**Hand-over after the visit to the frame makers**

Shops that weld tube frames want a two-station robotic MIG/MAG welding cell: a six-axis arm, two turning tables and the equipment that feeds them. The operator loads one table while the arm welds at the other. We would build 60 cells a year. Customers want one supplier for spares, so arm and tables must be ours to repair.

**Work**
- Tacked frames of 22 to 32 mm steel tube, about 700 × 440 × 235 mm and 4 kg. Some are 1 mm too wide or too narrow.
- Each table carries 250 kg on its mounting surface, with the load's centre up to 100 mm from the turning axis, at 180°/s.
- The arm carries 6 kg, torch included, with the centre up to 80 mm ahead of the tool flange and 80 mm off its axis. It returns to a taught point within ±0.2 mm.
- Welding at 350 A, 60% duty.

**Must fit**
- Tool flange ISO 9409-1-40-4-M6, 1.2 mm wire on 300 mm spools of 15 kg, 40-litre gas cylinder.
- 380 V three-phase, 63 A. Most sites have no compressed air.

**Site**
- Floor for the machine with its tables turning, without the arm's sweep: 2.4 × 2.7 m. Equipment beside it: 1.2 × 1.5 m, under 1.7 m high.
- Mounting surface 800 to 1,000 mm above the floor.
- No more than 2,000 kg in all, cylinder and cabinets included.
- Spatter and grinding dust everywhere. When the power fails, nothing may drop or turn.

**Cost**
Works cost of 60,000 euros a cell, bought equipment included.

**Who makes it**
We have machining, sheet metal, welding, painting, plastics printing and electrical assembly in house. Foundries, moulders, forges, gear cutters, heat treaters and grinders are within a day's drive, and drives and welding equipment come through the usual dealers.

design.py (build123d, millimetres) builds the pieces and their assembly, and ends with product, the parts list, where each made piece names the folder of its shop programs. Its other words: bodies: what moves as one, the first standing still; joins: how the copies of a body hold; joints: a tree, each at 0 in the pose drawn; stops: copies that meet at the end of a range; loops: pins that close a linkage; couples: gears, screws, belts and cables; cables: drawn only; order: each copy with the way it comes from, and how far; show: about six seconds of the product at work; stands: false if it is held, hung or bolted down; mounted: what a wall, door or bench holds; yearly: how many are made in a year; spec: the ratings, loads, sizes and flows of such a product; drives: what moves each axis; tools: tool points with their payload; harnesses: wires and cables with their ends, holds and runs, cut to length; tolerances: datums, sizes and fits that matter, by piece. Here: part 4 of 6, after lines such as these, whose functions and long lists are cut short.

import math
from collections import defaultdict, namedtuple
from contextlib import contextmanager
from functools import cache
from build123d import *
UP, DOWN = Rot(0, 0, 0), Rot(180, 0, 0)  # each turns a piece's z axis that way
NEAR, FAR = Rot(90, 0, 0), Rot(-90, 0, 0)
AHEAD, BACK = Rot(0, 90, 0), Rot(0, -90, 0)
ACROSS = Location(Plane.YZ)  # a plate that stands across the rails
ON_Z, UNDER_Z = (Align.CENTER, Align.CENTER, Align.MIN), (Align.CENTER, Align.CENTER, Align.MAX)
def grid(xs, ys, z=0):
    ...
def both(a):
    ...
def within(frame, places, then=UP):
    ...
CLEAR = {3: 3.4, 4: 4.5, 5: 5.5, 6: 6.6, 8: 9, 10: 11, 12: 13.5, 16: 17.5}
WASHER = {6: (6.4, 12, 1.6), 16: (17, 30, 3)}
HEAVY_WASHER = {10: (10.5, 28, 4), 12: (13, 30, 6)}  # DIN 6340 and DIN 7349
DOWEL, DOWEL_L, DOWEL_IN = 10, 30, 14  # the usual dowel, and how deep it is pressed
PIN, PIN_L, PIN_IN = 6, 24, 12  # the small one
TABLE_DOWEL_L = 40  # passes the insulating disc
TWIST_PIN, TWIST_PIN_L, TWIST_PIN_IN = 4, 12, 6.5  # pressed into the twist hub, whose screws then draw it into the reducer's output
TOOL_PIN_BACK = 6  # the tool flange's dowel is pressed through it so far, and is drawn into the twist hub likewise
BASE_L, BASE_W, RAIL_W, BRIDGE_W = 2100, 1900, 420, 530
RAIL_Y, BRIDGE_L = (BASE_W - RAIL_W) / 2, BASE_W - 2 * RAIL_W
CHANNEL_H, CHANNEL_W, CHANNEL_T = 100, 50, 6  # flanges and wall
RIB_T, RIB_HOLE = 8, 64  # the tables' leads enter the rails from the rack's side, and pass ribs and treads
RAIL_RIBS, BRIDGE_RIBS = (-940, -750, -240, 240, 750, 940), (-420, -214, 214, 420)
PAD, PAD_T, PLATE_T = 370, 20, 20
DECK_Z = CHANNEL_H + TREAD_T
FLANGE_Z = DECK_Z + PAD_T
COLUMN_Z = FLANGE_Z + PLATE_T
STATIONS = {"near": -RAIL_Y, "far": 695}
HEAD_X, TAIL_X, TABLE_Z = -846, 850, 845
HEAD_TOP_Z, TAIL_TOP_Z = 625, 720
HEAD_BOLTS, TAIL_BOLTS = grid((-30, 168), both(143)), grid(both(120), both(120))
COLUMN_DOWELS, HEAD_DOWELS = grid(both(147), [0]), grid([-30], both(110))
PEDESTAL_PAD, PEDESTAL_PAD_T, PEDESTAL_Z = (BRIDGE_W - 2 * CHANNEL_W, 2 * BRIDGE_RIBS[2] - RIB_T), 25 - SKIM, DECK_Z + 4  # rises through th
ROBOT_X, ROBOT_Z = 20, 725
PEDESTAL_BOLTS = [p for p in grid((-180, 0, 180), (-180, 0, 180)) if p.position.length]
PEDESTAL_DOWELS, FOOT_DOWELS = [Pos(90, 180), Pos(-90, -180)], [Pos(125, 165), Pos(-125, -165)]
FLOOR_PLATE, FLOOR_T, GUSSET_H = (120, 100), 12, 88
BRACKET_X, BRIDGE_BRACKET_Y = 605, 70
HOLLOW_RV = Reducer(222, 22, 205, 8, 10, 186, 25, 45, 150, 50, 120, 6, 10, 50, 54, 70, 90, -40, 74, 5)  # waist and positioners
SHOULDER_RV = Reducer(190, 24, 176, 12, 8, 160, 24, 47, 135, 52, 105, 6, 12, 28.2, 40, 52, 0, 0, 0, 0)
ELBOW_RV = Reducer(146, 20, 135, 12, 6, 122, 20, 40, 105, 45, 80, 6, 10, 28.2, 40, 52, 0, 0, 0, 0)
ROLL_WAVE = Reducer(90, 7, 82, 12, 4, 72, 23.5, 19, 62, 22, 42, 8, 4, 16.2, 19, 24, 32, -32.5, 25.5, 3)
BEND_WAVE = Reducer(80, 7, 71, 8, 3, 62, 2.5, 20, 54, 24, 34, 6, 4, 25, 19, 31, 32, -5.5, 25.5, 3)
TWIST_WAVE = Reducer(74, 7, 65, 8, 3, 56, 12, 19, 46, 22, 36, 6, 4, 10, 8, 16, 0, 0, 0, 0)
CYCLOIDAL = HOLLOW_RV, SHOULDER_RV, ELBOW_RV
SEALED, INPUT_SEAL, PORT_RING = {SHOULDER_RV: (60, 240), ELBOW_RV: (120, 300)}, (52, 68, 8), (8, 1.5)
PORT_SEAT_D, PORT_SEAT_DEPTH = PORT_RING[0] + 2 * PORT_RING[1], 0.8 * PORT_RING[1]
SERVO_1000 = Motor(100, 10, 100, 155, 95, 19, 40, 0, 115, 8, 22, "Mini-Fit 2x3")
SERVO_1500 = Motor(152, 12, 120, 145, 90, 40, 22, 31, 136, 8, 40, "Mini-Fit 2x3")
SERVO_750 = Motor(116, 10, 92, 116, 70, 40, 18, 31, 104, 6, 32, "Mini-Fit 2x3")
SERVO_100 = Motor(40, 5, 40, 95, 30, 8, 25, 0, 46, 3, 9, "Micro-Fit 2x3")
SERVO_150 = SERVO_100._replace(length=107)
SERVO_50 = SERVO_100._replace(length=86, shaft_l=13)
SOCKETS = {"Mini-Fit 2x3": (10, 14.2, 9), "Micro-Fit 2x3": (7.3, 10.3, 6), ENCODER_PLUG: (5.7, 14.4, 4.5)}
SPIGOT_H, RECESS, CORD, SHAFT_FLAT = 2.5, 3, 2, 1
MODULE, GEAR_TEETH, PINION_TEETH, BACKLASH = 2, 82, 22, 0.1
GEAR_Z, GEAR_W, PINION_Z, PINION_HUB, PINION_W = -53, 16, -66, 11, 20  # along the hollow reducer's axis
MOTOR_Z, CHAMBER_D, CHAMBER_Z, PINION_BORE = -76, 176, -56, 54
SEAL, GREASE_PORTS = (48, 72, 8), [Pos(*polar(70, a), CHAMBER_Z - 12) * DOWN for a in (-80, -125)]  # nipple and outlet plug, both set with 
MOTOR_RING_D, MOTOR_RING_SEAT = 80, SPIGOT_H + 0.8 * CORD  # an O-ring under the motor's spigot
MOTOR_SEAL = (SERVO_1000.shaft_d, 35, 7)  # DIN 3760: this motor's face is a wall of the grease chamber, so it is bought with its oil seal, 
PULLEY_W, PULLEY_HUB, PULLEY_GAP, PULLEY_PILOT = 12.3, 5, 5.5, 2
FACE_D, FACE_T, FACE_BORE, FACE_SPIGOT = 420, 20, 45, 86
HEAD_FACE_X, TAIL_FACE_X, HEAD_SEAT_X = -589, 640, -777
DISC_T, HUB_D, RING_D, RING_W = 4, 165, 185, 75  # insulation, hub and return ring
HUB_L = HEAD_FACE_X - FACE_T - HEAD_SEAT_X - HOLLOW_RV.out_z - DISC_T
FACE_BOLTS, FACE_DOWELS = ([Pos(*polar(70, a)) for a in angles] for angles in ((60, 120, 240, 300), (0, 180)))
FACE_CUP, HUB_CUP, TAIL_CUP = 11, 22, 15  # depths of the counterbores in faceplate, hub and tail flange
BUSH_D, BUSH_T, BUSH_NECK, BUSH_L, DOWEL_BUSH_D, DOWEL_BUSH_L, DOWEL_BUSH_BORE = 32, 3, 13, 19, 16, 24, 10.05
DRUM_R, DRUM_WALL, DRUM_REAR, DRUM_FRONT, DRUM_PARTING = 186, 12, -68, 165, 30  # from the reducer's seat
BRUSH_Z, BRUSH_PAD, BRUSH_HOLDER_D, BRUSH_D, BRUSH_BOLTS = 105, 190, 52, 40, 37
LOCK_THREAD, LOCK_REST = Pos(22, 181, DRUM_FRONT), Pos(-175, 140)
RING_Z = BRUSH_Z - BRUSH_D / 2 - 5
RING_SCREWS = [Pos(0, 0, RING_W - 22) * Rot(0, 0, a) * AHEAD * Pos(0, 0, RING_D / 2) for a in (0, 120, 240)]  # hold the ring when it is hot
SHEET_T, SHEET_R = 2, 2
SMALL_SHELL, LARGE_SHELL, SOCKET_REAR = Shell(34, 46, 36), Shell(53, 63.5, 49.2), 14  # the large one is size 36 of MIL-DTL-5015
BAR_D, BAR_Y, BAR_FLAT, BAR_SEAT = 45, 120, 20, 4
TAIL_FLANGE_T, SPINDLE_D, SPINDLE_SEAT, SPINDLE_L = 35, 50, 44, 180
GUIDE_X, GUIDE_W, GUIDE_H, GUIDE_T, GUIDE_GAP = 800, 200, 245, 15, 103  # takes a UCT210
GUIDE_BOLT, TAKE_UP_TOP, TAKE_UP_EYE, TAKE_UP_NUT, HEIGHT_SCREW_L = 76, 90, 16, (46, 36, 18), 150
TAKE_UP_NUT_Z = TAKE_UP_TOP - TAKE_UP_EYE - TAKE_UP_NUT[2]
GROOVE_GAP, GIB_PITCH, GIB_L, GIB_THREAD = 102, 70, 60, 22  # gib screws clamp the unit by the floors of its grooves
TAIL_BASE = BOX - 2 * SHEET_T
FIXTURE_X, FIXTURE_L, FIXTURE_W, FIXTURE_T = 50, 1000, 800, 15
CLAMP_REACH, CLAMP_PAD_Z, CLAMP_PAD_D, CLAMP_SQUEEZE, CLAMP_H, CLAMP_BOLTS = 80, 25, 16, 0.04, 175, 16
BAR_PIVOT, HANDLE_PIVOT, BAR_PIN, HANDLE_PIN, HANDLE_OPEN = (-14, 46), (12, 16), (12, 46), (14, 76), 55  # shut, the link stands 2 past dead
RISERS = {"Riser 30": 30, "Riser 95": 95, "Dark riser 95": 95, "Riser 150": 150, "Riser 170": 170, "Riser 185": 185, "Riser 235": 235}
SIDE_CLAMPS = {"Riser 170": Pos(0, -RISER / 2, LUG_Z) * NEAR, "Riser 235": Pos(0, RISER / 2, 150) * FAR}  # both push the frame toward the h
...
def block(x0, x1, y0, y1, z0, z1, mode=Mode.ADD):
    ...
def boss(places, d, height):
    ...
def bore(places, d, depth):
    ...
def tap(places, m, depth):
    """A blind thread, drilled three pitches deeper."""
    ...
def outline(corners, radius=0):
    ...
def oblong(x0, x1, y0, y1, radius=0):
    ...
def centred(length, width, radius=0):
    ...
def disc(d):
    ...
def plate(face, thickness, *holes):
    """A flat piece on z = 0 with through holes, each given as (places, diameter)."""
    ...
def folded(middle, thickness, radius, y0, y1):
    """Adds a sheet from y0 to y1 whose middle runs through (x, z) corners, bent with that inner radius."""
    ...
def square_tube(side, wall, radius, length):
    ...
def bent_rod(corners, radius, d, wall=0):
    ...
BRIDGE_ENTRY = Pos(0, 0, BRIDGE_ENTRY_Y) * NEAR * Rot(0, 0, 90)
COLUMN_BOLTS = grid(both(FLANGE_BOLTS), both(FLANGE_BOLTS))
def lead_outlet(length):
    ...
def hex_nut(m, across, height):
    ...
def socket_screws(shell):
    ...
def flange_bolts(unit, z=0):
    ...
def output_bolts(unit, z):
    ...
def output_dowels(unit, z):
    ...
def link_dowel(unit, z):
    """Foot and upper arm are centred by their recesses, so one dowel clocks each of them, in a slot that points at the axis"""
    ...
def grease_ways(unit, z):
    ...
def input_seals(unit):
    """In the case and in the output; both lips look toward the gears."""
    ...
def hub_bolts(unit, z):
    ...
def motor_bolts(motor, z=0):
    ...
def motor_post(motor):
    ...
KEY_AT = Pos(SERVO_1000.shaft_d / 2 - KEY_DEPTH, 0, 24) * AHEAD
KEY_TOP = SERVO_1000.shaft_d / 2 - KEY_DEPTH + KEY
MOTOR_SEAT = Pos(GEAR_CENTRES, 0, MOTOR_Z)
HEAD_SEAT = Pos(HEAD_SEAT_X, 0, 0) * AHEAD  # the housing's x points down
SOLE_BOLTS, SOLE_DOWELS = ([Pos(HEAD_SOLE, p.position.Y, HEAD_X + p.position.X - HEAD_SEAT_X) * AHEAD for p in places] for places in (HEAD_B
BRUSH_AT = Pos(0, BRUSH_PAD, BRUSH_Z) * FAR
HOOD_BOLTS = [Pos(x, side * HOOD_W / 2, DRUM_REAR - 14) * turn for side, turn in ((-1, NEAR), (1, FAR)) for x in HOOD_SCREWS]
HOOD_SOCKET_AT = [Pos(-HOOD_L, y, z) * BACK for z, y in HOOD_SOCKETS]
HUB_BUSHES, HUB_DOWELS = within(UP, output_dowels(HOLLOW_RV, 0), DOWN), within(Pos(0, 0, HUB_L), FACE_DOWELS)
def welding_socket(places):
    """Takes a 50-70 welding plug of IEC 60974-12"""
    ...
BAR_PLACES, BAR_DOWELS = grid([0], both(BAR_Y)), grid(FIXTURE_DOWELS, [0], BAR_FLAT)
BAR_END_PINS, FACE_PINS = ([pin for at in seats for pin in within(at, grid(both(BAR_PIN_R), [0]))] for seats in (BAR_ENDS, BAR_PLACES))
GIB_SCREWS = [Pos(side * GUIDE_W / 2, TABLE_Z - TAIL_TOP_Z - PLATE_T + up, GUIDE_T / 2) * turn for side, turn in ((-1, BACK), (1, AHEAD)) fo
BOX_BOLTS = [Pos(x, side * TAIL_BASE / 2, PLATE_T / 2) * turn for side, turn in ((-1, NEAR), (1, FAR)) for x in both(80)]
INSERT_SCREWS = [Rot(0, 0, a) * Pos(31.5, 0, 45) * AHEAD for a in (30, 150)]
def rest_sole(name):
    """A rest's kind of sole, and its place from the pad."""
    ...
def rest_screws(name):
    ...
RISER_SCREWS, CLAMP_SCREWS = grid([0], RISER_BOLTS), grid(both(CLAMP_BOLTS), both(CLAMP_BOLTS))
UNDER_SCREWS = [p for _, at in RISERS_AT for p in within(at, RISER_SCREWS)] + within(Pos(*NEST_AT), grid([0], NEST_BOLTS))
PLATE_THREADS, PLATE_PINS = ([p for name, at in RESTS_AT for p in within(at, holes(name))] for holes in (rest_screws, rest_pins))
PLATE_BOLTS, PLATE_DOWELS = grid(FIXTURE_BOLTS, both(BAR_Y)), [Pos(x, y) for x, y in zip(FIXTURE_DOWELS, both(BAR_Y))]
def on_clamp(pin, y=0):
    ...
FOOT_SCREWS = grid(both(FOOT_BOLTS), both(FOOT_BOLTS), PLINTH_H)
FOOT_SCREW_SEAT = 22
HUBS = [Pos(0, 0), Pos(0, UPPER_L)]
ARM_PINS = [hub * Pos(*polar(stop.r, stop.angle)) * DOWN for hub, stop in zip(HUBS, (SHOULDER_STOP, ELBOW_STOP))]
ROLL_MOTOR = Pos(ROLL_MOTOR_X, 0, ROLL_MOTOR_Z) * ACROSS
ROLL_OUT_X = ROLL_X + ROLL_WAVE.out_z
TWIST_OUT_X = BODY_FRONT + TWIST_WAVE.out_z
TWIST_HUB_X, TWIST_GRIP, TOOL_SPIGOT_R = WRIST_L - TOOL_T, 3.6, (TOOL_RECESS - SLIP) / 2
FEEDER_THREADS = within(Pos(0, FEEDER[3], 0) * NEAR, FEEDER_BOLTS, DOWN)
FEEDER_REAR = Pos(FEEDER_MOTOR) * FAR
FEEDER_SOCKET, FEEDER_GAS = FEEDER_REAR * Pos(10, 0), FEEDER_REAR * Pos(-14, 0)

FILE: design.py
def make_wire_feeder():
    with BuildPart() as part:
        block(*FEEDER)
        fillet(part.edges().filter_by(Axis.Y).sort_by_distance((FEEDER[1], WIRE_Y, FEEDER[5]))[0], 25)
        fillet(part.edges().filter_by(Axis.Y).sort_by_distance((FEEDER[1], WIRE_Y, FEEDER[5]))[2:], 10)
        fillet(part.faces().filter_by(Axis.Y).edges(), 8)
        boss([FEEDER_REAR * DOWN], FEEDER_MOTOR_D, FEEDER_MOTOR[1] - FEEDER[3])  # its motor and gas valve
        spun([(0, 0), (15, 0), (15, 6), (5, 6), (5, 24), (0, 24)], WELD_STUD)
        add(WELD_STUD * Pos(0, 0, 10) * hex_nut(10, 16, 8.4))
        add(bent_rod(GUARD, GUARD_R, GUARD_D))
        with Locations(FEEDER_SOCKET):
            Box(*SOCKETS["Mini-Fit 2x3"], align=UNDER_Z, mode=Mode.SUBTRACT)
        spun([(0, 0), (15, 0), (15, 14), (10, 16), (10, 26), (14, 28), (14, 44), (0, 44)], Pos(FEEDER[0], WIRE_Y, WIRE_Z) * BACK)
        bore([*FEEDER_THREADS, LEAD_CLIP], 6, 12)
        bore([Pos(FEEDER[1], WIRE_Y, WIRE_Z) * AHEAD], 16, 22)
    return part.part


def make_p_clip_band():
    r, b = P_CLIP_D / 2 + P_CLIP_LINER + P_CLIP_T / 2, P_CLIP_BEND + P_CLIP_T / 2  # to the middle of the band: the loop, the upper leg's bend
    zl, zu = r + P_CLIP_T / 2, 1.5 * P_CLIP_T + 0.2
    fall = math.asin((zl - zu - b) / (r + b))
    xb = (r + b) * math.cos(fall)
    deg = math.degrees(fall)
    with BuildPart() as band:
        with BuildLine(Plane.XZ) as path:
            Line((P_CLIP_END, P_CLIP_T / 2), (0, P_CLIP_T / 2))
            CenterArc((0, zl), r, -90, -270 - deg)
            CenterArc((xb, zu + b), b, 180 - deg, 90 + deg)
            Line((xb, zu), (P_CLIP_END, zu))
        with BuildSketch(Plane(origin=(P_CLIP_END, 0, P_CLIP_T / 2), x_dir=(0, 1, 0), z_dir=(-1, 0, 0))):
            Rectangle(P_CLIP_W, P_CLIP_T)
        sweep(path=path.line)
        with Locations((P_CLIP_HX, 0)):
            Cylinder(P_CLIP_HOLE / 2, 10, mode=Mode.SUBTRACT)
        fillet(band.edges().filter_by(Axis.Z).group_by(Axis.X)[-1], 0.4 * P_CLIP_W)  # the legs' rounded ends
    return band.part


def make_p_clip_liner():
    r = P_CLIP_D / 2 + P_CLIP_LINER  # the band's inside
    zl = r + P_CLIP_T
    with BuildPart() as liner:
        with BuildSketch(Plane.YZ) as channel:  # a channel that grips the band's edges
            with Locations((0, (P_CLIP_T + P_CLIP_LINER - 0.8) / 2)):
                Rectangle(P_CLIP_WIDE, P_CLIP_T + P_CLIP_LINER + 0.8)
            with Locations((0, P_CLIP_T / 2)):
                Rectangle(P_CLIP_W + 0.1, P_CLIP_T + 0.1, mode=Mode.SUBTRACT)
            with Locations((0, -0.5)):
                Rectangle(P_CLIP_W - 4, 1.2, mode=Mode.SUBTRACT)
        extrude(amount=P_CLIP_RUN)
        revolve(channel.sketch, axis=Axis((0, 0, zl), (0, 1, 0)), revolution_arc=P_CLIP_ARC)
        split(bisect_by=Plane.XY)  # the screw presses the lips flat on the face below
    return liner.part


def make_torch_plug():
    with BuildPart() as part:
        spun([(2.5, -18), (8, -18), (8, 0), (22, 0), (22, 32), (16, 40), (15, 62), (2.5, 62)])
    return part.part


# ================================================================ rack
def rack_tube(name):
    """Along z from 0; the long side of a mitre is +x. One mitre is at the far end."""
    length, mitres = RACK_TUBES[name]
    half = RACK_TUBE / 2
    with BuildPart() as part:
        add(square_tube(RACK_TUBE, RACK_WALL, RACK_R, length))
        if mitres:
            split(bisect_by=Plane((0, 0, length - half), z_dir=(1, 0, -1)))
        if mitres == 2:
            split(bisect_by=Plane((0, 0, half), z_dir=(1, 0, 1)))
        if "oof" in name:  # pilot holes in both walls, so that it fits either way up
            bore([Pos(0, half, length / 2 + z) * FAR for z in both(ROOF_SCREW)], 3.3, RACK_TUBE)
    return part.part


def make_rack_sill():
    return rack_tube("Rack sill")


def make_rack_side_sill():
    return rack_tube("Rack side sill")


def make_rack_joist():
    return rack_tube("Rack joist")


def make_rack_rail():
    return rack_tube("Rack rail")


def make_tall_post():
    return rack_tube("Tall post")


def make_low_post():
    return rack_tube("Low post")


def make_roof_rail():
    return rack_tube("Roof rail")


def make_low_roof_rail():
    return rack_tube("Low roof rail")


def make_guard_post():
    return rack_tube("Guard post")


def make_guard_top_rail():
    return rack_tube("Guard top rail")


def make_guard_rail():
    return rack_tube("Guard rail")


POST_X, POST_Y = (RACK_X[1] + RACK_TUBE / 2, RACK_X[2] - RACK_TUBE / 2), (RACK_Y[0] + RACK_TUBE / 2, RACK_Y[1] - RACK_TUBE / 2, RACK_Y[2] - RACK_TUBE / 2)
GUARD_X = RACK_X[0] + RACK_TUBE / 2
ROOF_SCREWS = grid(both((BAY - RACK_TUBE) / 2), both(ROOF_SCREW))
RACK_FEET = within(Pos(*CABINET_AT), CABINET_FEET) + within(Pos(*TRANSFORMER_AT), TRANSFORMER_FEET)


def make_rack_floor():
    with BuildPart() as part:
        add(plate(oblong(GUARD_X, POST_X[1], POST_Y[0], POST_Y[2]), RACK_FLOOR_T, ([*RACK_FEET, EARTH_STUD], 6)))
        with Locations(*grid(POST_X, POST_Y), Pos(GUARD_X, POST_Y[0])):
            Box(RACK_TUBE + 10, RACK_TUBE + 10, RACK_FLOOR_T, align=ON_Z, mode=Mode.SUBTRACT)
    return part.part


def make_tall_roof():
    return plate(centred(BAY - 2 * ROOF_INSET, BAY - 2 * ROOF_INSET, 3), SHEET_T, (ROOF_SCREWS, 4.8))


def make_low_roof():
    return plate(centred(BAY - 2 * ROOF_INSET, LOW_BAY - 2 * ROOF_INSET, 3), SHEET_T, (ROOF_SCREWS, 4.8))


DISPLAY_HALF = (DISPLAY[1] - SHEET_T) / 2
DISPLAY_HOOD = [(-DISPLAY_HALF, DISPLAY[2]), (-DISPLAY_HALF, SHEET_T / 2), (DISPLAY_HALF, SHEET_T / 2), (DISPLAY_HALF, DISPLAY[2])]


def make_display_hood():
    with BuildPart() as part:
        folded(DISPLAY_HOOD, SHEET_T, SHEET_R, *both(DISPLAY[0] / 2))
        bore(within(Pos(0, 0, SHEET_T) * Rot(0, 0, 90), TOUCH_BOLTS), CLEAR[4], SHEET_T)
        bore([Pos(0, 0, SHEET_T)], 30, SHEET_T)  # for the panel's cable
    return part.part


def make_display_cheek():
    return plate(oblong(*both(DISPLAY[1] / 2 - SHEET_T), SHEET_T, DISPLAY[2], SHEET_R), SHEET_T)


def screen_recess():
    return centred(*(side + 2 * SCREEN_ROOM for side in SCREEN))


def make_touch_panel():
    with BuildPart() as part:
        extrude(centred(290, 190, 10), TOUCH_T)
        chamfer(part.edges().group_by(Axis.Z)[-1], 4)
        extrude(Pos(0, 0, TOUCH_T) * screen_recess(), -SCREEN_T - SCREEN_BED, mode=Mode.SUBTRACT)
        boss(grid(both(115), (-54, -18, 18, 54), TOUCH_T) + grid(range(-75, 76, 30), [-75], TOUCH_T), 16, 2)
        extrude(Pos(0, 0, TOUCH_T) * oblong(-87, 0, 66, 84, 3), -1, mode=Mode.SUBTRACT)  # the name plate's recess
        spun([(0, 0), (10, 0), (10, 12), (15, 12), (15, 19), (9, 22), (0, 22)], Pos(115, 54, TOUCH_T))  # emergency stop
        bore(within(DOWN, TOUCH_BOLTS), 4, 8)
    return part.part


def make_screen_gasket():
    return plate(screen_recess() - centred(*(side - 12 for side in SCREEN)), SCREEN_BED)


def make_touch_screen():
    return plate(centred(*SCREEN), SCREEN_T)


def cabinet_feet(places):
    with Locations(*places):
        Box(50, 26, 5, align=ON_Z)
    bore(within(Pos(0, 0, 5), places), CLEAR[6], 5)


def make_controller():
    """The controller stands on the welding power source, behind one door."""
    front, side = -CABINET[1] / 2, CABINET[0] / 2
    with BuildPart() as part:
        extrude(centred(*CABINET), SOURCE_H + CONTROLLER_H)
        block(side, side + 22, *both(front), 0, SOURCE_H)
        cabinet_feet(CABINET_FEET)
        for x in (-262, -154, -46):  # air inlets' hoods
            extrude(Pos(0, front, 0) * NEAR * outline([(x - 22, 428), (x + 26, 412), (x + 92, 566), (x + 44, 582)], 4), 14)
        boss([Pos(150, front, 312) * NEAR], 66, 22)
        block(55, 218, front, front - 24, 112, 158)
        block(side, side + 44, 100, 250, 252, 292)
        welding_socket([Pos(-side, y, 110) * BACK for y in (70, 150, 230)])  # to the feeder, and from each table
        boss([MAINS_GLAND], MAINS_GLAND_D, MAINS_GLAND_L)
        with Locations((0, 0, SOURCE_H)):
            block(side, side + 8, -232, -152, 495, 620)  # main switch
            boss([Pos(side, -192, 557) * AHEAD], 60, 20)
            block(side, side + 34, -198, -186, 522, 592)
            block(side - 30, side, -front, 22 - front, 605, 680)  # hinge
            boss([Pos(x, -front, 340) * FAR for x in range(-200, 101, 60)], SMALL_SHELL.hole, 18)  # sockets for the arm and both tables
    return part.part


def make_transformer():
    side = TRANSFORMER[0] / 2
    with BuildPart() as part:
        extrude(centred(*TRANSFORMER[:2], 4), TRANSFORMER[2])
        cabinet_feet(TRANSFORMER_FEET)
        for x in both(side):  # grips
            block(x - 15, x + 15, -125, 125, 575, 615, Mode.SUBTRACT)
    return part.part


def make_earth_stud():
    with BuildPart() as part:
        with BuildSketch(Plane.XY, Plane.XY.offset(EARTH_SEAT + 1)):  # collar and nut, with the lug between them
            RegularPolygon(5, 6, major_radius=False)
        extrude(amount=EARTH_SEAT)
        boss([Pos(0, 0, -8)], 6, 22)
    return part.part


def make_gas_cylinder():
    r = GAS_D / 2
    with BuildPart() as part:
        with BuildSketch(Plane.XZ):
            with BuildLine():
                Polyline((50, 1290), (53, 1290), (53, 1327), (45, 1335), (0, 1335), (0, 0), (r - 8, 0), (r, 8), (r, 1160), (r - 6, 1178))  # neck ring and shell
                RadiusArc((r - 6, 1178), (50, 1290), 170)
            make_face()
        revolve(axis=Axis.Z)
    return part.part


def make_cylinder_saddle():
    with BuildPart() as part:
        extrude(oblong(75, SADDLE_BACK + 30, *both(GAS_D / 2), 5) - disc(GAS_D), PLATE_T)
        tap(STRAP_BOLTS, 6, 11)
    return part.part


def make_cylinder_strap():
    with BuildPart() as part:
        for r, mode in ((GAS_D / 2 + STRAP_T, Mode.ADD), (GAS_D / 2, Mode.SUBTRACT)):
            with BuildSketch():
                Circle(r)
                add(oblong(0, SADDLE_BACK - 12, *both(r)))
            extrude(amount=PLATE_T, mode=mode)
        block(20, 60, GAS_D / 2, GAS_D / 2 + 10, -3, PLATE_T + 3)  # buckle
        bore(within(UP, STRAP_BOLTS, DOWN), CLEAR[6], STRAP_T)
    return part.part


def make_gas_valve():
    with BuildPart() as part:
        spun([(0, 1335), (17, 1335), (17, GAS_H - 22), (50, GAS_H - 20), (56, GAS_H - 10), (50, GAS_H), (38, GAS_H), (34, GAS_H - 6), (0, GAS_H - 6)])
        boss([Pos(0, 0, 1362) * Rot(0, 0, 35) * FAR], 21.8, 36)  # the regulator's outlet, DIN 477 no. 6
    return part.part


# ================================================================ putting it together, in the order of assembly
PLACES, BODIES, SCREWS = defaultdict(list), defaultdict(list), {}
JOINS, JOINTS, LOOPS, STOPS, COUPLES, DRIVES, STEPS = [], [], [], [], [], [], [[]]
MOTORS, POSTS, PANEL_SOCKET, EARTHS = {}, {}, {}, {}  # copy and place of what the harnesses reach
SEATS, OUTPUTS = {}, {}  # the copies that take dowels or a liner
SCREW_KINDS = {"Cap": "ISO4762", "Button": "ISO7380", "Sunk": "ISO10642", "Set": "ISO4026"}


def point(frame, x=0, y=0, z=0):
    return [round(v, 4) for v in (frame * Pos(x, y, z)).position]


def way(frame, x=0, y=0, z=1):
    return [round(v, 7) for v in ((frame * Pos(x, y, z)).position - frame.position).normalized()]


def place(piece, at, body):
    PLACES[piece].append(at)
    BODIES[body].append(f"{piece}-{len(PLACES[piece])}")
    return BODIES[body][-1]


def step(names, come, travel):
    STEPS[-1].append({"put": list(names), "from": list(come), "travel": travel})


def by_way_of(*moves):
    """The last step's pieces leave their place by these moves."""
    STEPS[-1][-1] = {"put": STEPS[-1][-1]["put"], "path": [list(move) for move in moves]}


def put(piece, at, body="frame", come=None, travel=60, **joins):
    """One copy, which comes along its own z unless told otherwise; weld=[...] and the like join it to copies that are there."""
    name = place(piece, at, body)
    step([name], come or way(at), travel)
    JOINS.extend([name, other, kind] for kind, others in joins.items() for other in others)
    return name


def put_all(piece, places, body="frame", travel=60):
    names, by_way = [place(piece, at, body) for at in places], defaultdict(list)
    for name, at in zip(names, places):
        by_way[tuple(way(at))].append(name)
    for come, alike in by_way.items():
        step(alike, come, travel)
    return names


def put_unit(parts, come, travel=60):
    """The parts of one bought unit, each as (piece, place, body)."""
    names = [place(*part) for part in parts]
    step(names, come, travel)
    return names


def put_round(piece, at, body):
    name = place(piece, at, body)
    STEPS[-1].append({"put": [name], "in_place": "wound"})
    return name


def screw(m, length, frame, places, body="frame", grip=0, kind="Cap"):
    """Screws whose heads bear grip above the places. Cap screws are of class 12.9; on arm and tables all screws but the tables' locking screws are set with threadlocker."""
    piece = f"{kind} screw M{m}x{length}"
    SCREWS[piece] = {"bought": f"{SCREW_KINDS[kind]} M{m}x{length}", "finish": "blackened steel" if kind == "Cap" else "zinc steel"}
    return put_all(piece, within(frame, places, Pos(0, 0, grip)), body, length + 5)


def screw_on_washers(m, length, frame, places, body="frame", grip=0):
    put_all(f"Washer M{m}", within(frame, places, Pos(0, 0, grip)), body, 20)
    screw(m, length, frame, places, body, grip + WASHER[m][2])


def screw_on_heavy_washers(m, length, frame, places, body, grip=0):
    put_all(f"Heavy washer M{m}", within(frame, places, Pos(0, 0, grip)), body)
    screw(m, length, frame, places, body, grip + HEAVY_WASHER[m][2])


def dowels(frame, places, into, body="frame", d=DOWEL, length=DOWEL_L, depth=DOWEL_IN):
    """Dowels that are pressed so deep into a copy."""
    piece = f"Dowel {d}x{length}"
    SCREWS[piece] = {"bought": f"ISO2338 {d}x{length}"}
    names = put_all(piece, within(frame, places, Pos(0, 0, -depth)), body, depth + 5)
    JOINS.extend([name, into, "press"] for name in names)
    return names


@contextmanager
def aside(name, come, travel=100):
    STEPS.append([])
    yield
    steps = STEPS.pop()
    STEPS[-1].append({"group": name, "steps": steps})
    step(["@" + name], come, travel)


def hinge(name, on, moves, frame, **more):
    JOINTS.append({"name": name, "type": "hinge", "on": on, "moves": moves, "at": point(frame), "axis": way(frame), **more})


def axis(name, on, moves, frame):
    first = {"after": {other: angle - POSE[other] for other, angle in FREE_AT[name].items()}} if name in FREE_AT else {}
    hinge(name, on, moves, frame, range=[limit - POSE[name] for limit in RANGE[name]], **first)


def drive(joint, motor, rated, peak, speed):
    """Each torque is the lesser of the reducer's rating and the motor's torque times ratio and efficiency (0.8 cycloidal, 0.68 to 0.75 strain wave)."""
    DRIVES.append({"joint": joint, "by": motor, "rated": rated, "peak": peak, "speed": speed, "brake": True})


def tie_post(name, piece, at, body):
    POSTS[name] = put(piece, at, body, travel=12), at


def harness_stay(name, at, bolts, body):
    POSTS[name] = put(f"{name.title()} stay", at, body, way(at * bolts[0])), at
    screw(4, 10, at, bolts, body, STAY_T)


def frame_at(origin, x, z):
    return Location(Plane(origin, x, z))


ABOVE, BELOW = (0, 0, 1), (0, 0, -1)


def ladder(frame, width, sides, rib, ribs_at):
    """Two channels, backs outward, with ribs between them."""
    first = put(sides[0], frame * frame_at((0, -width / 2, CHANNEL_H / 2), BELOW, (1, 0, 0)), come=ABOVE, travel=120)
    ribs = [put(rib, frame * Pos(x - RIB_T / 2, 0, CHANNEL_H / 2) * ACROSS, come=way(frame, 0, 1, 0), weld=[first]) for x in ribs_at]
    return [first, put(sides[1], frame * frame_at((0, width / 2, CHANNEL_H / 2), ABOVE, (1, 0, 0)), come=way(frame, 0, 1, 0), weld=ribs)], ribs


def floor_bracket(at, side):
    foot = put("Floor plate", at, come=way(at, 0, -1, 0), weld=[side])
    put("Floor gusset", at * Pos(-FLOOR_T / 2, 0, FLOOR_T) * ACROSS, come=way(at, 0, -1, 0), travel=120, weld=[side, foot])


def column(name, at, flange, tube, top, top_z):
    with aside(name, ABOVE):
        foot = put(flange, at)
        post = put(tube, at * Pos(0, 0, PLATE_T), weld=[foot])
        SEATS[name] = put(top, Pos(at.position.X, at.position.Y, top_z - PLATE_T), weld=[post])
        if tube != "Tail column":
            put("Column grommet", Pos(at.position.X, at.position.Y) * lead_outlet(top_z - PLATE_T), glue=[post])

def build_base():
    bridge, ribs = ladder(Rot(0, 0, 90), BRIDGE_W, ("Bridge side", "Bridge entry"), "Bridge rib", BRIDGE_RIBS)
    pad = put("Pedestal pad", Pos(0, 0, PEDESTAL_Z - PEDESTAL_PAD_T), weld=[*bridge, *ribs[1:3]])
    put("Bridge tread", Pos(0, 0, CHANNEL_H) * Rot(0, 0, 90), weld=[*bridge, *ribs[1:3]])
    for sign, side in zip((1, -1), bridge):
        floor_bracket(Pos(sign * BRIDGE_W / 2, BRIDGE_BRACKET_Y) * Rot(0, 0, 90 * sign), side)
    for sign, (station, y) in zip((-1, 1), STATIONS.items()):
        rail = Pos(0, sign * RAIL_Y)
        with aside(f"{station} rail", (0, sign, 0)):
            sides, _ = ladder(rail, RAIL_W, ("Rail side", "Rail side"), "Rail rib", RAIL_RIBS)
            for piece, end in (("Rail end", 0), ("Rail entry", 180)):
                put(piece, rail * Rot(0, 0, end) * Pos(BASE_L / 2 - RIB_T, 0, CHANNEL_H / 2) * ACROSS, weld=sides)
            deck = put("Rail tread", rail * Pos(0, 0, CHANNEL_H), weld=sides)
            for x in (HEAD_X, TAIL_X):
                SEATS[station, x] = put(f"{station.title()} pad", Pos(x, y, DECK_Z), weld=[deck])
            inner, outer = sides[::sign]
            for x in both(BRACKET_X):
                floor_bracket(Pos(x, sign * BASE_W / 2) * Rot(0, 0, 90 + 90 * sign), outer)
        JOINS.extend([inner, side, "weld"] for side in bridge)
    for station, y in STATIONS.items():
        for end, x, top_z in (("Head", HEAD_X, HEAD_TOP_Z), ("Tail", TAIL_X, TAIL_TOP_Z)):
            dowels(Pos(x, y, FLANGE_Z), COLUMN_DOWELS, SEATS[station, x])
            column(f"{station} {end.lower()} column", Pos(x, y, FLANGE_Z), "Column flange", f"{end} column", f"{end} top", top_z)
            screw_on_washers(16, 40, Pos(x, y, COLUMN_Z), COLUMN_BOLTS)
    put("Bridge grommet", PLACES["Bridge entry"][0] * BRIDGE_ENTRY, glue=bridge[1:])
    dowels(Pos(0, 0, PEDESTAL_Z), PEDESTAL_DOWELS, pad)
    column("pedestal", Pos(0, 0, PEDESTAL_Z), "Pedestal foot", "Pedestal column", "Pedestal top", ROBOT_Z)
    for bolt in PEDESTAL_BOLTS:
        screw(16, 40, Pos(0, 0, PEDESTAL_Z), [bolt], grip=PLATE_T)
    put("Earth stud", Pos(0, 0, PEDESTAL_Z + PLATE_T) * BASE_EARTH)


def hollow_drive(joint, seat, output_at, housing, other, dowels_at, dowel_l=DOWEL_L, proud=0):
    """Seal, hollow reducer, gear pair and motor go into a housing, given as (body, copy). proud: its extra wall at the grease ports.
    Dowels and cable tube are pressed on the bench, where the reducer hangs by a plate on its output's six threads: case and bearings take no force."""
    wheel, rotor, motor_at = f"{joint} input", f"{joint} rotor", seat * MOTOR_SEAT
    unit, geared = HOLLOW_RV, seat * Rot(0, 0, 180 / GEAR_TEETH)
    put("Shaft seal", seat * Pos(0, 0, CHAMBER_Z - SEAL[2]), housing[0], travel=260, press=[housing[1]])
    with aside(f"{joint} reducer", way(seat), 260):
        output, _, sleeve = put_unit([("Hollow reducer output", output_at, other), ("Hollow reducer case", seat, housing[0]), ("Hollow reducer input", geared, wheel)], way(seat))
        dowels(output_at, dowels_at, output, other, length=dowel_l)
        put("Hollow reducer O-ring", seat * Pos(0, 0, -6), housing[0], way(seat, z=-1))
        put("Centre gear", geared * Pos(0, 0, GEAR_Z), wheel, way(seat, z=-1))
        screw(5, 16, geared, within(UP, hub_bolts(unit, GEAR_Z + 5), DOWN), wheel)
        put("Cable tube", seat, other, travel=130, press=[output])
    screw(unit.m, 40, seat, flange_bolts(unit), housing[0], unit.flange_t)
    put("Motor O-ring", motor_at * Pos(0, 0, (SPIGOT_H + MOTOR_RING_SEAT) / 2), housing[0], way(seat, z=-1))
    with aside(f"{joint} motor", way(seat, z=-1), 70):
        seal = "Servo 1000 W seal", motor_at * Pos(0, 0, SPIGOT_H - MOTOR_SEAL[2]), housing[0]
        *motor, _ = put_unit([("Servo 1000 W", motor_at, housing[0]), ("Servo 1000 W shaft", motor_at, rotor), seal], way(seat))
        put("Key", motor_at * KEY_AT, rotor)
        pinion_at = motor_at * Pos(0, 0, PINION_Z - MOTOR_Z)
        pinion = put("Pinion", pinion_at, rotor)
        screw(5, 5, pinion_at, [Pos(KEY_TOP, 0, PINION_HUB / 2) * AHEAD], rotor, 5, "Set")
    screw(8, 20, motor_at * DOWN, motor_bolts(SERVO_1000), housing[0], SERVO_1000.flange_t)
    by_way_of([v * (SERVO_1000.length + 30) for v in way(seat, z=-1)])
    fill, drain = within(seat * Pos(0, 0, -proud), GREASE_PORTS)
    put("Grease nipple", fill, housing[0], travel=200)
    screw(6, 8, drain, [UP], housing[0], kind="Set")
    hinge(wheel, housing[0], wheel, seat)
    hinge(rotor, housing[0], rotor, motor_at)
    COUPLES.append({"follows": wheel, "drive": joint, "ratio": -32.54, "between": [sleeve, output], "unit": True})
    COUPLES.append({"follows": rotor, "drive": wheel, "ratio": -GEAR_TEETH / PINION_TEETH, "between": [pinion, f"Centre gear-{len(PLACES['Centre gear'])}"]})
    MOTORS[joint] = motor[0], motor_at, SERVO_1000
    return motor


def panel_socket(name, piece, at, shell, on_sheet=False):
    PANEL_SOCKET[name] = put(piece, at), at
    screw(3, 8 if on_sheet else 6, at, socket_screws(shell), grip=3)
    if on_sheet:
        put_all("Nut M3", within(at * Pos(0, 0, -SHEET_T), socket_screws(shell), DOWN), travel=15)


def insulated_screws(floor, length, body):
    put_all("Insulating bush", within(floor, output_bolts(HOLLOW_RV, 0)), body)
    screw_on_heavy_washers(10, length, floor, output_bolts(HOLLOW_RV, BUSH_T), body)


def build_positioner(station, y):
    table, origin = f"{station} table", Pos(0, y, TABLE_Z)
    seat, along = origin * HEAD_SEAT, (1, 0, 0)
    hinge(table, "frame", table, seat, range=[-360, 360])
    dowels(Pos(HEAD_X, y, HEAD_TOP_Z), HEAD_DOWELS, SEATS[f"{station} head column"])
    housing = put("Headstock housing", seat, come=ABOVE)
    screw(12, 40, seat, SOLE_BOLTS, grip=PLATE_T)
    drive(table, hollow_drive(table, seat, seat, ("frame", housing), table, output_dowels(HOLLOW_RV, HOLLOW_RV.out_z), TABLE_DOWEL_L), 305, 915, 180)
    put("Insulating disc", seat * Pos(0, 0, HOLLOW_RV.out_z), table, travel=140)
    hub_at = seat * Pos(0, 0, HOLLOW_RV.out_z + DISC_T)
    with aside(f"{station} hub", along, 140):
        hub = put("Head hub", hub_at, table)
        for at in within(hub_at, HUB_BUSHES, Pos(0, 0, -DOWEL_BUSH_L)):
            put("Dowel bush", at, table, glue=[hub])
        put("Return ring", seat * Pos(0, 0, RING_Z), table, (-1, 0, 0), 100, press=[hub])
        screw(6, 20, seat * Pos(0, 0, RING_Z), RING_SCREWS, table, kind="Sunk")
        dowels(hub_at, HUB_DOWELS, hub, table)
    insulated_screws(hub_at * Pos(0, 0, HUB_L - HUB_CUP), 120, table)
    face = origin * Pos(HEAD_FACE_X - FACE_T, 0, 0) * AHEAD
    with aside(f"{station} spine", along, 30):
        put("Faceplate", face, table)
        for bar_y in both(BAR_Y):
            with aside(f"spine bar {len(PLACES['Spine bar']) + 1}", along):
                SEATS[table, bar_y] = put("Spine bar", origin * Pos(0, bar_y, 0), table, along)
                dowels(origin * Pos(0, bar_y, 0), BAR_END_PINS, SEATS[table, bar_y], table, PIN, PIN_L, PIN_IN)
        screw(16, 40, face * DOWN, BAR_PLACES, table)
    screw(10, 25, face, FACE_BOLTS, table, FACE_T - FACE_CUP)
    put_unit([("Brush holder", seat * BRUSH_AT, "frame"), ("Brush", seat * BRUSH_AT * Pos(0, 0, RING_D / 2 - BRUSH_PAD), "frame")], (0, 1, 0), 110)
    screw(6, 16, seat * BRUSH_AT, grid([0], both(BRUSH_BOLTS)), grip=8)
    hood = origin * Pos(HEAD_SEAT_X + DRUM_REAR - 1, 0, 0)
    with aside(f"{station} motor cover", (-1, 0, 0), 200):
        shell = put("Motor cover", hood * Rot(0, 0, 90))
        put("Motor cover end", hood, come=BELOW, travel=180, weld=[shell])
        for kind, at in zip(("power", "signal"), HOOD_SOCKET_AT):
            panel_socket(f"{table} {kind}", f"Table {kind} socket", hood * at, SMALL_SHELL, on_sheet=True)
    screw(5, 10, seat, HOOD_BOLTS, grip=SHEET_T, kind="Button")

    face = origin * Pos(TAIL_FACE_X + FACE_T, 0, 0) * BACK * Rot(0, 0, 180)
    with aside(f"{station} tail spindle", along, 30):
        flange_at = face * Pos(0, 0, -DISC_T) * DOWN
        flange = put("Tail flange", flange_at, table)
        put("Tail spindle", flange_at * Pos(0, 0, TAIL_FLANGE_T) * DOWN, table, along, press=[flange])
        put("Insulating disc", face * Pos(0, 0, -DISC_T), table)
        put("Tail faceplate", face, table)
        insulated_screws(flange_at * Pos(0, 0, TAIL_FLANGE_T - TAIL_CUP), 50, table)
    screw(16, 40, face * DOWN, BAR_PLACES, table)
    top, guide = Pos(TAIL_X, y, TAIL_TOP_Z), Pos(GUIDE_X, y, TAIL_TOP_Z + PLATE_T)
    fork_at = guide * Pos(-GUIDE_T / 2, 0, 0) * ACROSS
    with aside(f"{station} tailstock", along, 200):
        base = put("Tail base", top)
        fork = put("Tail guide", fork_at, come=ABOVE, weld=[base])
        for gusset_y in both(GUIDE_W / 2 - 15):
            put("Tail gusset", guide * Pos(GUIDE_T / 2, gusset_y + FLOOR_T / 2, 0) * NEAR, come=along, travel=200, weld=[base, fork])
        bearing = origin * Pos(GUIDE_X, 0, 0) * ACROSS
        insert_at = bearing * Pos(0, 0, -19)
        put_unit([("Take-up housing", bearing, "frame"), ("Take-up insert", insert_at, table)], ABOVE, 220)
        put("Take-up nut", origin * Pos(GUIDE_X, 0, TAKE_UP_NUT_Z) * Rot(0, 0, 90), come=along)
        bar = guide * Pos(0, 0, GUIDE_H)
        with aside(f"{station} height screw", ABOVE):
            put("Height screw", origin * Pos(GUIDE_X, 0, TAKE_UP_NUT_Z + HEIGHT_SCREW_L))
            put("Nut M16", bar * Pos(0, 0, PLATE_T), come=BELOW, travel=120)
            put("Tail crossbar", bar, come=BELOW, travel=120)
            put("Nut M16", bar * DOWN, travel=120)
            put("Take-up nut", origin * Pos(GUIDE_X, 0, TAKE_UP_TOP) * Rot(0, 0, 90), come=BELOW, travel=120)  # jams the unit's eye against the lower one
        screw(8, 35, bar, grid([0], both(GUIDE_BOLT)), grip=PLATE_T)
    screw(10, 10, insert_at, INSERT_SCREWS, table, 3.5, "Set")
    screw(12, 40, top, TAIL_BOLTS, grip=PLATE_T)
    screw(8, GIB_L, fork_at, GIB_SCREWS, grip=GIB_L - (GUIDE_W - GROOVE_GAP) / 2, kind="Set")
    put_all("Nut M8", within(fork_at, GIB_SCREWS), travel=20)
    with aside(f"{station} tail cover", ABOVE, 380):
        shell = put("Tail cover", top)
        for piece, turn in (("Tail cover side", 90), ("Tail cover side", -90), ("Tail cover front", 180)):
            put(piece, top * Rot(0, 0, turn) * Pos(TAIL_BASE / 2, 0, 0) * ACROSS, weld=[shell])
    screw(5, 10, top, BOX_BOLTS, grip=SHEET_T, kind="Button")
    screw(10, 50, Pos(HEAD_X, y, HEAD_TOP_Z), [LOCK_REST])  # the table's locking screw, at rest


def toggle_clamp(at, table, pad="pad"):
    handle = f"clamp {len(PLACES['Clamp base']) + 1}"
    bar, link = f"{handle} bar", f"{handle} link"
    parts = ("base", table), ("handle", handle), ("grip", handle), ("link", link), ("arm", bar), (pad, bar)
    base, lever, *_ = put_unit([(f"Clamp {part}", at, body) for part, body in parts], way(at))
    screw(5, 12, at, CLAMP_SCREWS, table, 3)
    by_way_of([CLAMP_H * v for v in way(at)])
    hinge(handle, table, handle, at * on_clamp(HANDLE_PIVOT), range=[0, HANDLE_OPEN], holds_by=[base, lever])
    hinge(link, handle, link, at * on_clamp(HANDLE_PIN))
    hinge(bar, table, bar, at * on_clamp(BAR_PIVOT))
    LOOPS.append({"between": [link, bar], "at": point(at * on_clamp(BAR_PIN)), "axis": way(at * NEAR)})
    STOPS.extend({"joint": handle, "at": angle, "between": [lever, base]} for angle in (0, HANDLE_OPEN))


def shimmed_rest(piece, at, table):
    sole, offset = rest_sole(piece)
    put(sole.shim, at * offset, table)
    name = put(piece, at * NEAR, table, ABOVE)
    screw(6, sole.height + FIXTURE_T, at, rest_screws(piece), table)
    return name


def build_fixture(station, y):
    table, top = f"{station} table", Pos(0, y, TABLE_Z + BAR_FLAT + FIXTURE_T)
    under = top * Pos(0, 0, -FIXTURE_T)
    for at, bar_y in zip(PLATE_DOWELS, both(BAR_Y)):
        dowels(under, [at], SEATS[table, bar_y], table, depth=DOWEL_L - FIXTURE_T + 1)
    with aside(f"{station} fixture", ABOVE, 250):
        dowels(top, PLATE_PINS, put("Fixture plate", under, table), table, PIN, PIN_L, PIN_IN)
        for piece, at in RISERS_AT:
            put(piece, top * at, table)
        nest = put("Nest", top * Pos(*NEST_AT), table)
        screw(8, 30, top, within(UP, UNDER_SCREWS, DOWN), table, FIXTURE_T, "Sunk")
    screw(10, 30, top, PLATE_BOLTS, table)
    rests = [shimmed_rest(piece, top * at, table) for piece, at in RESTS_AT]
    put("Work frame", top, table, travel=300, rests=[*rests, nest])
    for piece, at in RISERS_AT:
        toggle_clamp(top * at * Pos(0, 0, RISERS[piece]), table, "swivel pad" if piece == "Riser 150" else "pad")
        if piece in SIDE_CLAMPS:
            toggle_clamp(top * at * SIDE_CLAMPS[piece], table)


def inline_drive(joint, seat, output_at, housing, other, unit, motor, motor_piece, ratio, screw_lengths):
    """A motor is screwed to the back of its reducer, and both go into the housing from the output's side.
    A cycloidal reducer takes its dowel first, while it hangs in the press by a plate on its output's six threads."""
    title, rotor, motor_at = joint.title(), f"{joint} rotor", seat * Pos(0, 0, -unit.below)
    with aside(f"{joint} drive", way(seat), motor.length + 100):
        seals = [(f"{title} reducer seal", seat * at, body) for at, body in zip(input_seals(unit), (housing, other)) if unit in SEALED]
        output, _, sleeve, *_ = put_unit([(f"{title} reducer output", output_at, other), (f"{title} reducer case", seat, housing), (f"{title} reducer input", seat, rotor), *seals], way(seat))
        if unit in CYCLOIDAL:
            dowels(output_at, [link_dowel(unit, unit.out_z)], output, other)
        pair = put_unit([(motor_piece, motor_at, housing), (f"{motor_piece} shaft", motor_at, rotor)], way(seat, z=-1))
        screw(motor.m, screw_lengths[0], motor_at * DOWN, motor_bolts(motor), housing, motor.flange_t)
        if motor.bore:
            put(f"{title} O-ring", seat * Pos(0, 0, -6), housing, way(seat, z=-1), 200)
            put(f"{title} liner", seat * Pos(0, 0, unit.out_z) * DOWN, other, way(seat), 240, glue=[output])
            put("Liner bush", motor_at * Pos(0, 0, -motor.length) * DOWN, housing, press=pair[:1])
            tie_post(f"{joint} motor", "Tie post", motor_at * motor_post(motor), housing)
    screw(unit.m, screw_lengths[1], seat, flange_bolts(unit), housing, unit.flange_t)
    hinge(rotor, housing, rotor, motor_at)
    COUPLES.append({"follows": rotor, "drive": joint, "ratio": ratio, "between": [sleeve, output], "unit": True})
    MOTORS[joint] = pair[0], motor_at, motor
    return pair


def wave_reducer(joint, seat, output_at, housing, other, unit, come):
    title, wheel = joint.title(), f"{joint} input"
    with aside(f"{joint} reducer", come):
        _, output, sleeve = put_unit([(f"{title} reducer case", seat, housing), (f"{title} reducer output", output_at, other), (f"{title} reducer input", seat, wheel)], come)
        pulley_at = seat * Pos(0, 0, unit.hub_z + PULLEY_PILOT) * DOWN
        pulley = put("Input pulley", pulley_at, wheel)
        screw(3, 16, pulley_at, hub_bolts(unit, PULLEY_W), wheel)
    hinge(wheel, housing, wheel, seat)
    OUTPUTS[joint] = output
    COUPLES.append({"follows": wheel, "drive": joint, "ratio": -80, "between": [sleeve, output], "unit": True})
    return pulley


def belt_motor(joint, at, housing, bracket, motor, motor_piece):
    rotor = f"{joint} rotor"
    put(bracket, at, housing)
    pair = put_unit([(motor_piece, at, housing), (f"{motor_piece} shaft", at, rotor)], way(at, z=-1), 80)
    screw(3, 8, at * DOWN, motor_bolts(motor), housing, motor.flange_t)
    MOTORS[joint] = pair[0], at, motor
    pulley = put("Motor pulley", at * Pos(0, 0, PULLEY_GAP), rotor)
    screw(3, 5, at * Pos(0, 0, PULLEY_GAP), [Pos(motor.shaft_d / 2 - SHAFT_FLAT, 0, PULLEY_HUB / 2) * AHEAD], rotor, 5, "Set")
    return pair, pulley


def stop_pin(at, stop, sleeve, into, body):
    pin = dowels(at, [UP], into, body, stop.d, stop.length, stop.depth)
    put(sleeve, at * Pos(0, 0, stop.length - stop.depth - BUFFER_L - 1), body, press=pin)

def build_arm():
    axis("waist", "frame", "turret", TURRET * Pos(0, 0, WAIST_SEAT_Z))
    axis("shoulder", "turret", "upper arm", TURRET * SHOULDER_SEAT * DOWN)
    axis("elbow", "upper arm", "elbow housing", ELBOW * ELBOW_SEAT * DOWN)
    axis("roll", "elbow housing", "forearm", ELBOW * ROLL_SEAT)
    axis("bend", "forearm", "wrist", FOREARM * BEND_SEAT)
    axis("twist", "wrist", "torch", WRIST * TWIST_SEAT)

    dowels(FOOT, FOOT_DOWELS, SEATS["pedestal"])
    with aside("waist", ABOVE):
        turret = put("Turret", TURRET, "turret")
        motor = hollow_drive("waist", TURRET * WAIST_SEAT, FOOT * Pos(0, 0, WAIST_SEAT_Z) * DOWN, ("turret", turret), "frame", [link_dowel(HOLLOW_RV, HOLLOW_RV.out_z)], proud=1)
        drive("waist", motor, 305, 915, 170)
        with aside("foot", BELOW):
            stop_pin(FOOT * WAIST_PIN, WAIST_STOP, "Waist buffer", put("Foot", FOOT), "frame")
        screw(10, 35, FOOT, within(UP, output_bolts(HOLLOW_RV, FOOT_BOSS_Z), DOWN))
        harness_stay("foot", FOOT * FOOT_STAY_WAY, FOOT_STAY_BOLTS, "frame")
        EARTHS["foot"] = put("Earth stud", FOOT * FOOT_EARTH, travel=20)
        harness_stay("turret", TURRET * TURRET_STAY_WAY, TURRET_STAY_BOLTS, "turret")
    screw(16, 40, FOOT, FOOT_SCREWS, grip=FOOT_SCREW_SEAT - PLINTH_H)

    arm = UPPER * Pos(0, ARM_Y, 0) * NEAR
    motor = inline_drive("shoulder", TURRET * SHOULDER_SEAT, arm * Pos(0, 0, -SHOULDER_RV.out_z), "turret", "upper arm", SHOULDER_RV, SERVO_1500, "Servo 1500 W", 119, (25, 40))
    drive("shoulder", motor, 412, 1029, 190)
    with aside("upper arm", way(arm)):
        link = put("Upper arm", arm, "upper arm")
        for at, stop in zip(ARM_PINS, (SHOULDER_STOP, ELBOW_STOP)):
            stop_pin(arm * at, stop, "Arm buffer", link, "upper arm")
        for hub, unit in zip(within(arm, HUBS), SEALED):
            put("Liner mouth", hub, "upper arm", way(arm, z=-1))
            put_all("Port O-ring", within(hub, grease_ways(unit, PORT_SEAT_DEPTH / 2), DOWN), "upper arm")
            fill, drain = within(hub, grease_ways(unit, HUB_FLOOR))
            put("Grease nipple", fill, "upper arm")
            screw(6, 8, drain, [UP], "upper arm", kind="Set")
        EARTHS["upper arm"] = put("Earth stud", arm * ARM_EARTH, "upper arm")
    screw_on_heavy_washers(12, 45, arm, output_bolts(SHOULDER_RV, HUB_FLOOR), "upper arm")

    with aside("elbow", way(arm, z=-1), 40):
        put("Elbow housing", ELBOW * NEAR, "elbow housing")
        tie_post("roll", "Tie post", ELBOW * ELBOW_POST, "elbow housing")
        motor = inline_drive("elbow", ELBOW * ELBOW_SEAT * Rot(0, 0, 180), arm * HUBS[1] * Pos(0, 0, -ELBOW_RV.out_z), "elbow housing", "upper arm", ELBOW_RV, SERVO_750, "Servo 750 W", -119, (20, 35))
        drive("elbow", motor, 175, 412, 190)
        seat = ELBOW * ROLL_SEAT
        wheel = wave_reducer("roll", seat, seat, "elbow housing", "forearm", ROLL_WAVE, way(seat))
        screw(ROLL_WAVE.m, 16, seat, flange_bolts(ROLL_WAVE), "elbow housing", ROLL_WAVE.flange_t)
        with aside("roll motor", way(ELBOW, 0, 1, 0), 140):
            motor, pulley = belt_motor("roll", ELBOW * ROLL_MOTOR, "elbow housing", "Roll motor bracket", SERVO_150, "Servo 150 W")
        screw(4, 12, ELBOW, ROLL_BRACKET_BOLTS, "elbow housing", MOTOR_PLATE_T)
        hinge("roll rotor", "elbow housing", "roll rotor", ELBOW * ROLL_MOTOR)
        COUPLES.append({"follows": "roll rotor", "drive": "roll input", "between": [pulley, wheel],
                        "belt": put_round("Roll belt", seat * Pos(0, 0, ROLL_WAVE.hub_z + PULLEY_PILOT - PULLEY_W / 2), "elbow housing")})
        drive("roll", motor, 32, 96, 370)
    screw_on_heavy_washers(10, 40, arm * HUBS[1], output_bolts(ELBOW_RV, HUB_FLOOR), "upper arm")
    for name, at in zip(("lower hub", "upper hub"), ARM_POSTS):
        tie_post(name, "Tie post", arm * at, "upper arm")

    tube = FOREARM * AHEAD
    hub = put("Forearm hub", tube, "forearm")
    screw(4, 16, tube, output_bolts(ROLL_WAVE, ROLL_OUT_X + HUB_FLOOR_T), "forearm")
    put("Roll liner", tube * Pos(0, 0, ROLL_OUT_X + HUB_FLOOR_T) * DOWN, "forearm", way(tube), 140, glue=[hub, OUTPUTS["roll"]])
    put("Forearm tube", tube, "forearm", press=[hub])
    screw(6, 16, tube, HUB_SCREWS, "forearm", kind="Sunk")
    put("Wrist carrier", FOREARM, "forearm", way(tube))
    screw(5, 20, tube * Pos(0, 0, CARRIER_ROOM[0]), TUBE_BOLTS, "forearm")
    with aside("wrist body", way(WRIST, 1, 0, 0), 120):
        body = put("Wrist body", WRIST, "wrist")
        tie_post("wrist", "Tie post", WRIST * BODY_POST, "wrist")
    seat, far = FOREARM * BEND_SEAT, way(FOREARM, 0, 1, 0)
    output_at = WRIST * Pos(0, BEND_SEAT.position.Y, 0) * FAR
    wheel = wave_reducer("bend", seat, output_at, "forearm", "wrist", BEND_WAVE, way(seat, z=-1))
    screw(3, 12, seat * DOWN, flange_bolts(BEND_WAVE), "forearm")
    screw(4, 20, WRIST * FAR, output_bolts(BEND_WAVE, -BODY_ROOM[2]), "wrist")
    trunnion_at = FOREARM * Pos(FOREARM_L, 0, 0) * FAR
    bearing_at = trunnion_at * Pos(0, 0, BODY_HALF - BEARING[2])
    outer, _ = put_unit([("Bearing outer ring", bearing_at, "wrist"), ("Bearing inner ring", bearing_at, "forearm")], far)
    JOINS.append([outer, body, "press"])
    put("Trunnion", trunnion_at, "forearm")
    screw(4, 10, trunnion_at * Pos(0, 0, CARRIER_HALF), TRUNNION_BOLTS, "forearm", 4)
    with aside("bend motor", way(seat, z=-1), 120):
        motor, pulley = belt_motor("bend", FOREARM * BEND_MOTOR, "forearm", "Bend motor plate", SERVO_100, "Servo 100 W")
        tie_post("carrier", "Long tie post", FOREARM * BEND_MOTOR * BEND_PLATE_POST, "forearm")
        put("Nut M4", FOREARM * BEND_MOTOR * BEND_PLATE_POST * DOWN * Pos(0, 0, MOTOR_PLATE_T), "forearm")
    screw(3, 10, FOREARM * BEND_MOTOR, BEND_PLATE_BOLTS, "forearm", MOTOR_PLATE_T)
    hinge("bend rotor", "forearm", "bend rotor", FOREARM * BEND_MOTOR * DOWN)
    COUPLES.append({"follows": "bend rotor", "drive": "bend input", "between": [pulley, wheel],
                    "belt": put_round("Bend belt", seat * Pos(0, 0, BEND_WAVE.hub_z + PULLEY_PILOT - PULLEY_W / 2) * Rot(0, 0, 180), "forearm")})
    drive("bend", motor, 24, 56, 375)
    tie_post("cheek", "Short tie post", FOREARM * CARRIER_POST, "forearm")

    seat = WRIST * TWIST_SEAT
    drive("twist", inline_drive("twist", seat, seat, "wrist", "torch", TWIST_WAVE, SERVO_50, "Servo 50 W", -50, (10, 12)), 5.4, 18, 600)
    with aside("twist hub", way(seat), 60):
        hub = put("Twist hub", WRIST * AHEAD, "torch")
        dowels(WRIST * AHEAD, within(UP, output_dowels(TWIST_WAVE, TWIST_OUT_X), DOWN), hub, "torch", TWIST_PIN, TWIST_PIN_L, TWIST_PIN_IN)
    screw(4, 10, WRIST * AHEAD, output_bolts(TWIST_WAVE, TWIST_OUT_X), "torch", TWIST_GRIP)
    with aside("tool flange", way(seat), 60):
        flange = put("Tool flange", WRIST * AHEAD, "torch")
        dowels(WRIST * AHEAD * Pos(0, 0, WRIST_L), [TOOL_DOWEL], flange, "torch", PIN, DOWEL_L, TOOL_T + TOOL_PIN_BACK)
    screw(4, 12, WRIST * AHEAD * Pos(0, 0, TWIST_HUB_X), TOOL_RIM_BOLTS, "torch", TOOL_RIM_T)


def close_arm():
    """The covers go on after the harness."""
    panel = FOOT * PANEL_AT
    with aside("connector plate", way(panel), 60):
        put("Connector plate", panel)
        for kind, (at, shell) in PANEL_SOCKETS.items():
            panel_socket(f"arm {kind}", f"Arm {kind} socket", panel * at * Pos(0, 0, PANEL_T), shell)
        put("Gas inlet", panel * GAS_INLET * Pos(0, 0, PANEL_T))
        put("Gas inlet nut", panel * GAS_INLET * DOWN)
        inside = panel * Pos(BOARD_X, 0) * DOWN
        put_all("Board post", within(inside, BOARD_HOLES))
        screw(3, 6, panel * Pos(BOARD_X, 0), BOARD_HOLES, grip=PANEL_T)
        put("Encoder board", inside * Pos(0, 0, BOARD_POST))
        screw(3, 6, inside, BOARD_HOLES, grip=BOARD_POST + BOARD_T)
    screw(4, 10, panel, PANEL_BOLTS, grip=PANEL_T)
    put("Shoulder cover", TURRET * SHOULDER_RIM, "turret", travel=190)
    screw(4, 12, TURRET * SHOULDER_RIM, SHOULDER_COVER_BOLTS, "turret", 4)
    put("Turret shield", TURRET, "turret", way(TURRET, -1, 0, 0), 200)
    screw(4, 10, TURRET, SHIELD_BOLTS, "turret", SHIELD_T)
    by_way_of((0, 0, COVER_TOP))
    put("Turret cover", TURRET, "turret", way(TURRET, 0, 1, 0), 240)
    for bolts, side in ((TURRET_COVER_BOLTS[:2], -1), (TURRET_COVER_BOLTS[2:], 1)):
        screw(4, 10, TURRET, bolts, "turret", SHIELD_T)
        by_way_of((0, 0, 40), [200 * v for v in way(TURRET, side, 0, 0)])
    arm = UPPER * Pos(0, ARM_Y, 0) * NEAR
    for joint, hub, bolts in zip(("Shoulder", "Elbow"), HUBS, (SHOULDER_LID_BOLTS, ELBOW_LID_BOLTS)):
        lid = put(f"{joint} lid", arm * Pos(0, 0, ARM_T), "upper arm")
        screw(4, 10, arm, bolts, "upper arm", LID_T, "Sunk")
        put(f"{joint} cap", arm * hub * Pos(0, 0, ARM_T + LID_T) * Rot(0, 0, -POSE["elbow"]), "upper arm", glue=[lid])
    rim = ELBOW * Pos(0, ELBOW_HALF, 0) * NEAR
    put("Elbow cover", rim, "elbow housing", way(rim, z=-1))
    screw(4, 12, rim, [Pos(x, y) * DOWN for x, y in ELBOW_COVER_BOLTS], "elbow housing", 4)
    for side in (Pos(0, -CARRIER_HALF, 0) * NEAR, Pos(0, CARRIER_HALF, 0) * FAR):
        put("Side cover", FOREARM * side, "forearm")
        screw(3, 10, FOREARM * side, SIDE_COVER_BOLTS, "forearm", 4)
    under = WRIST * Pos(0, 0, -BODY_H / 2) * DOWN
    put("Wrist lid", under, "wrist", way(WRIST, 1, 0, -0.1), 120)
    screw(3, 8, under, BODY_LID_BOLTS, "wrist", SHEET_T, "Button")
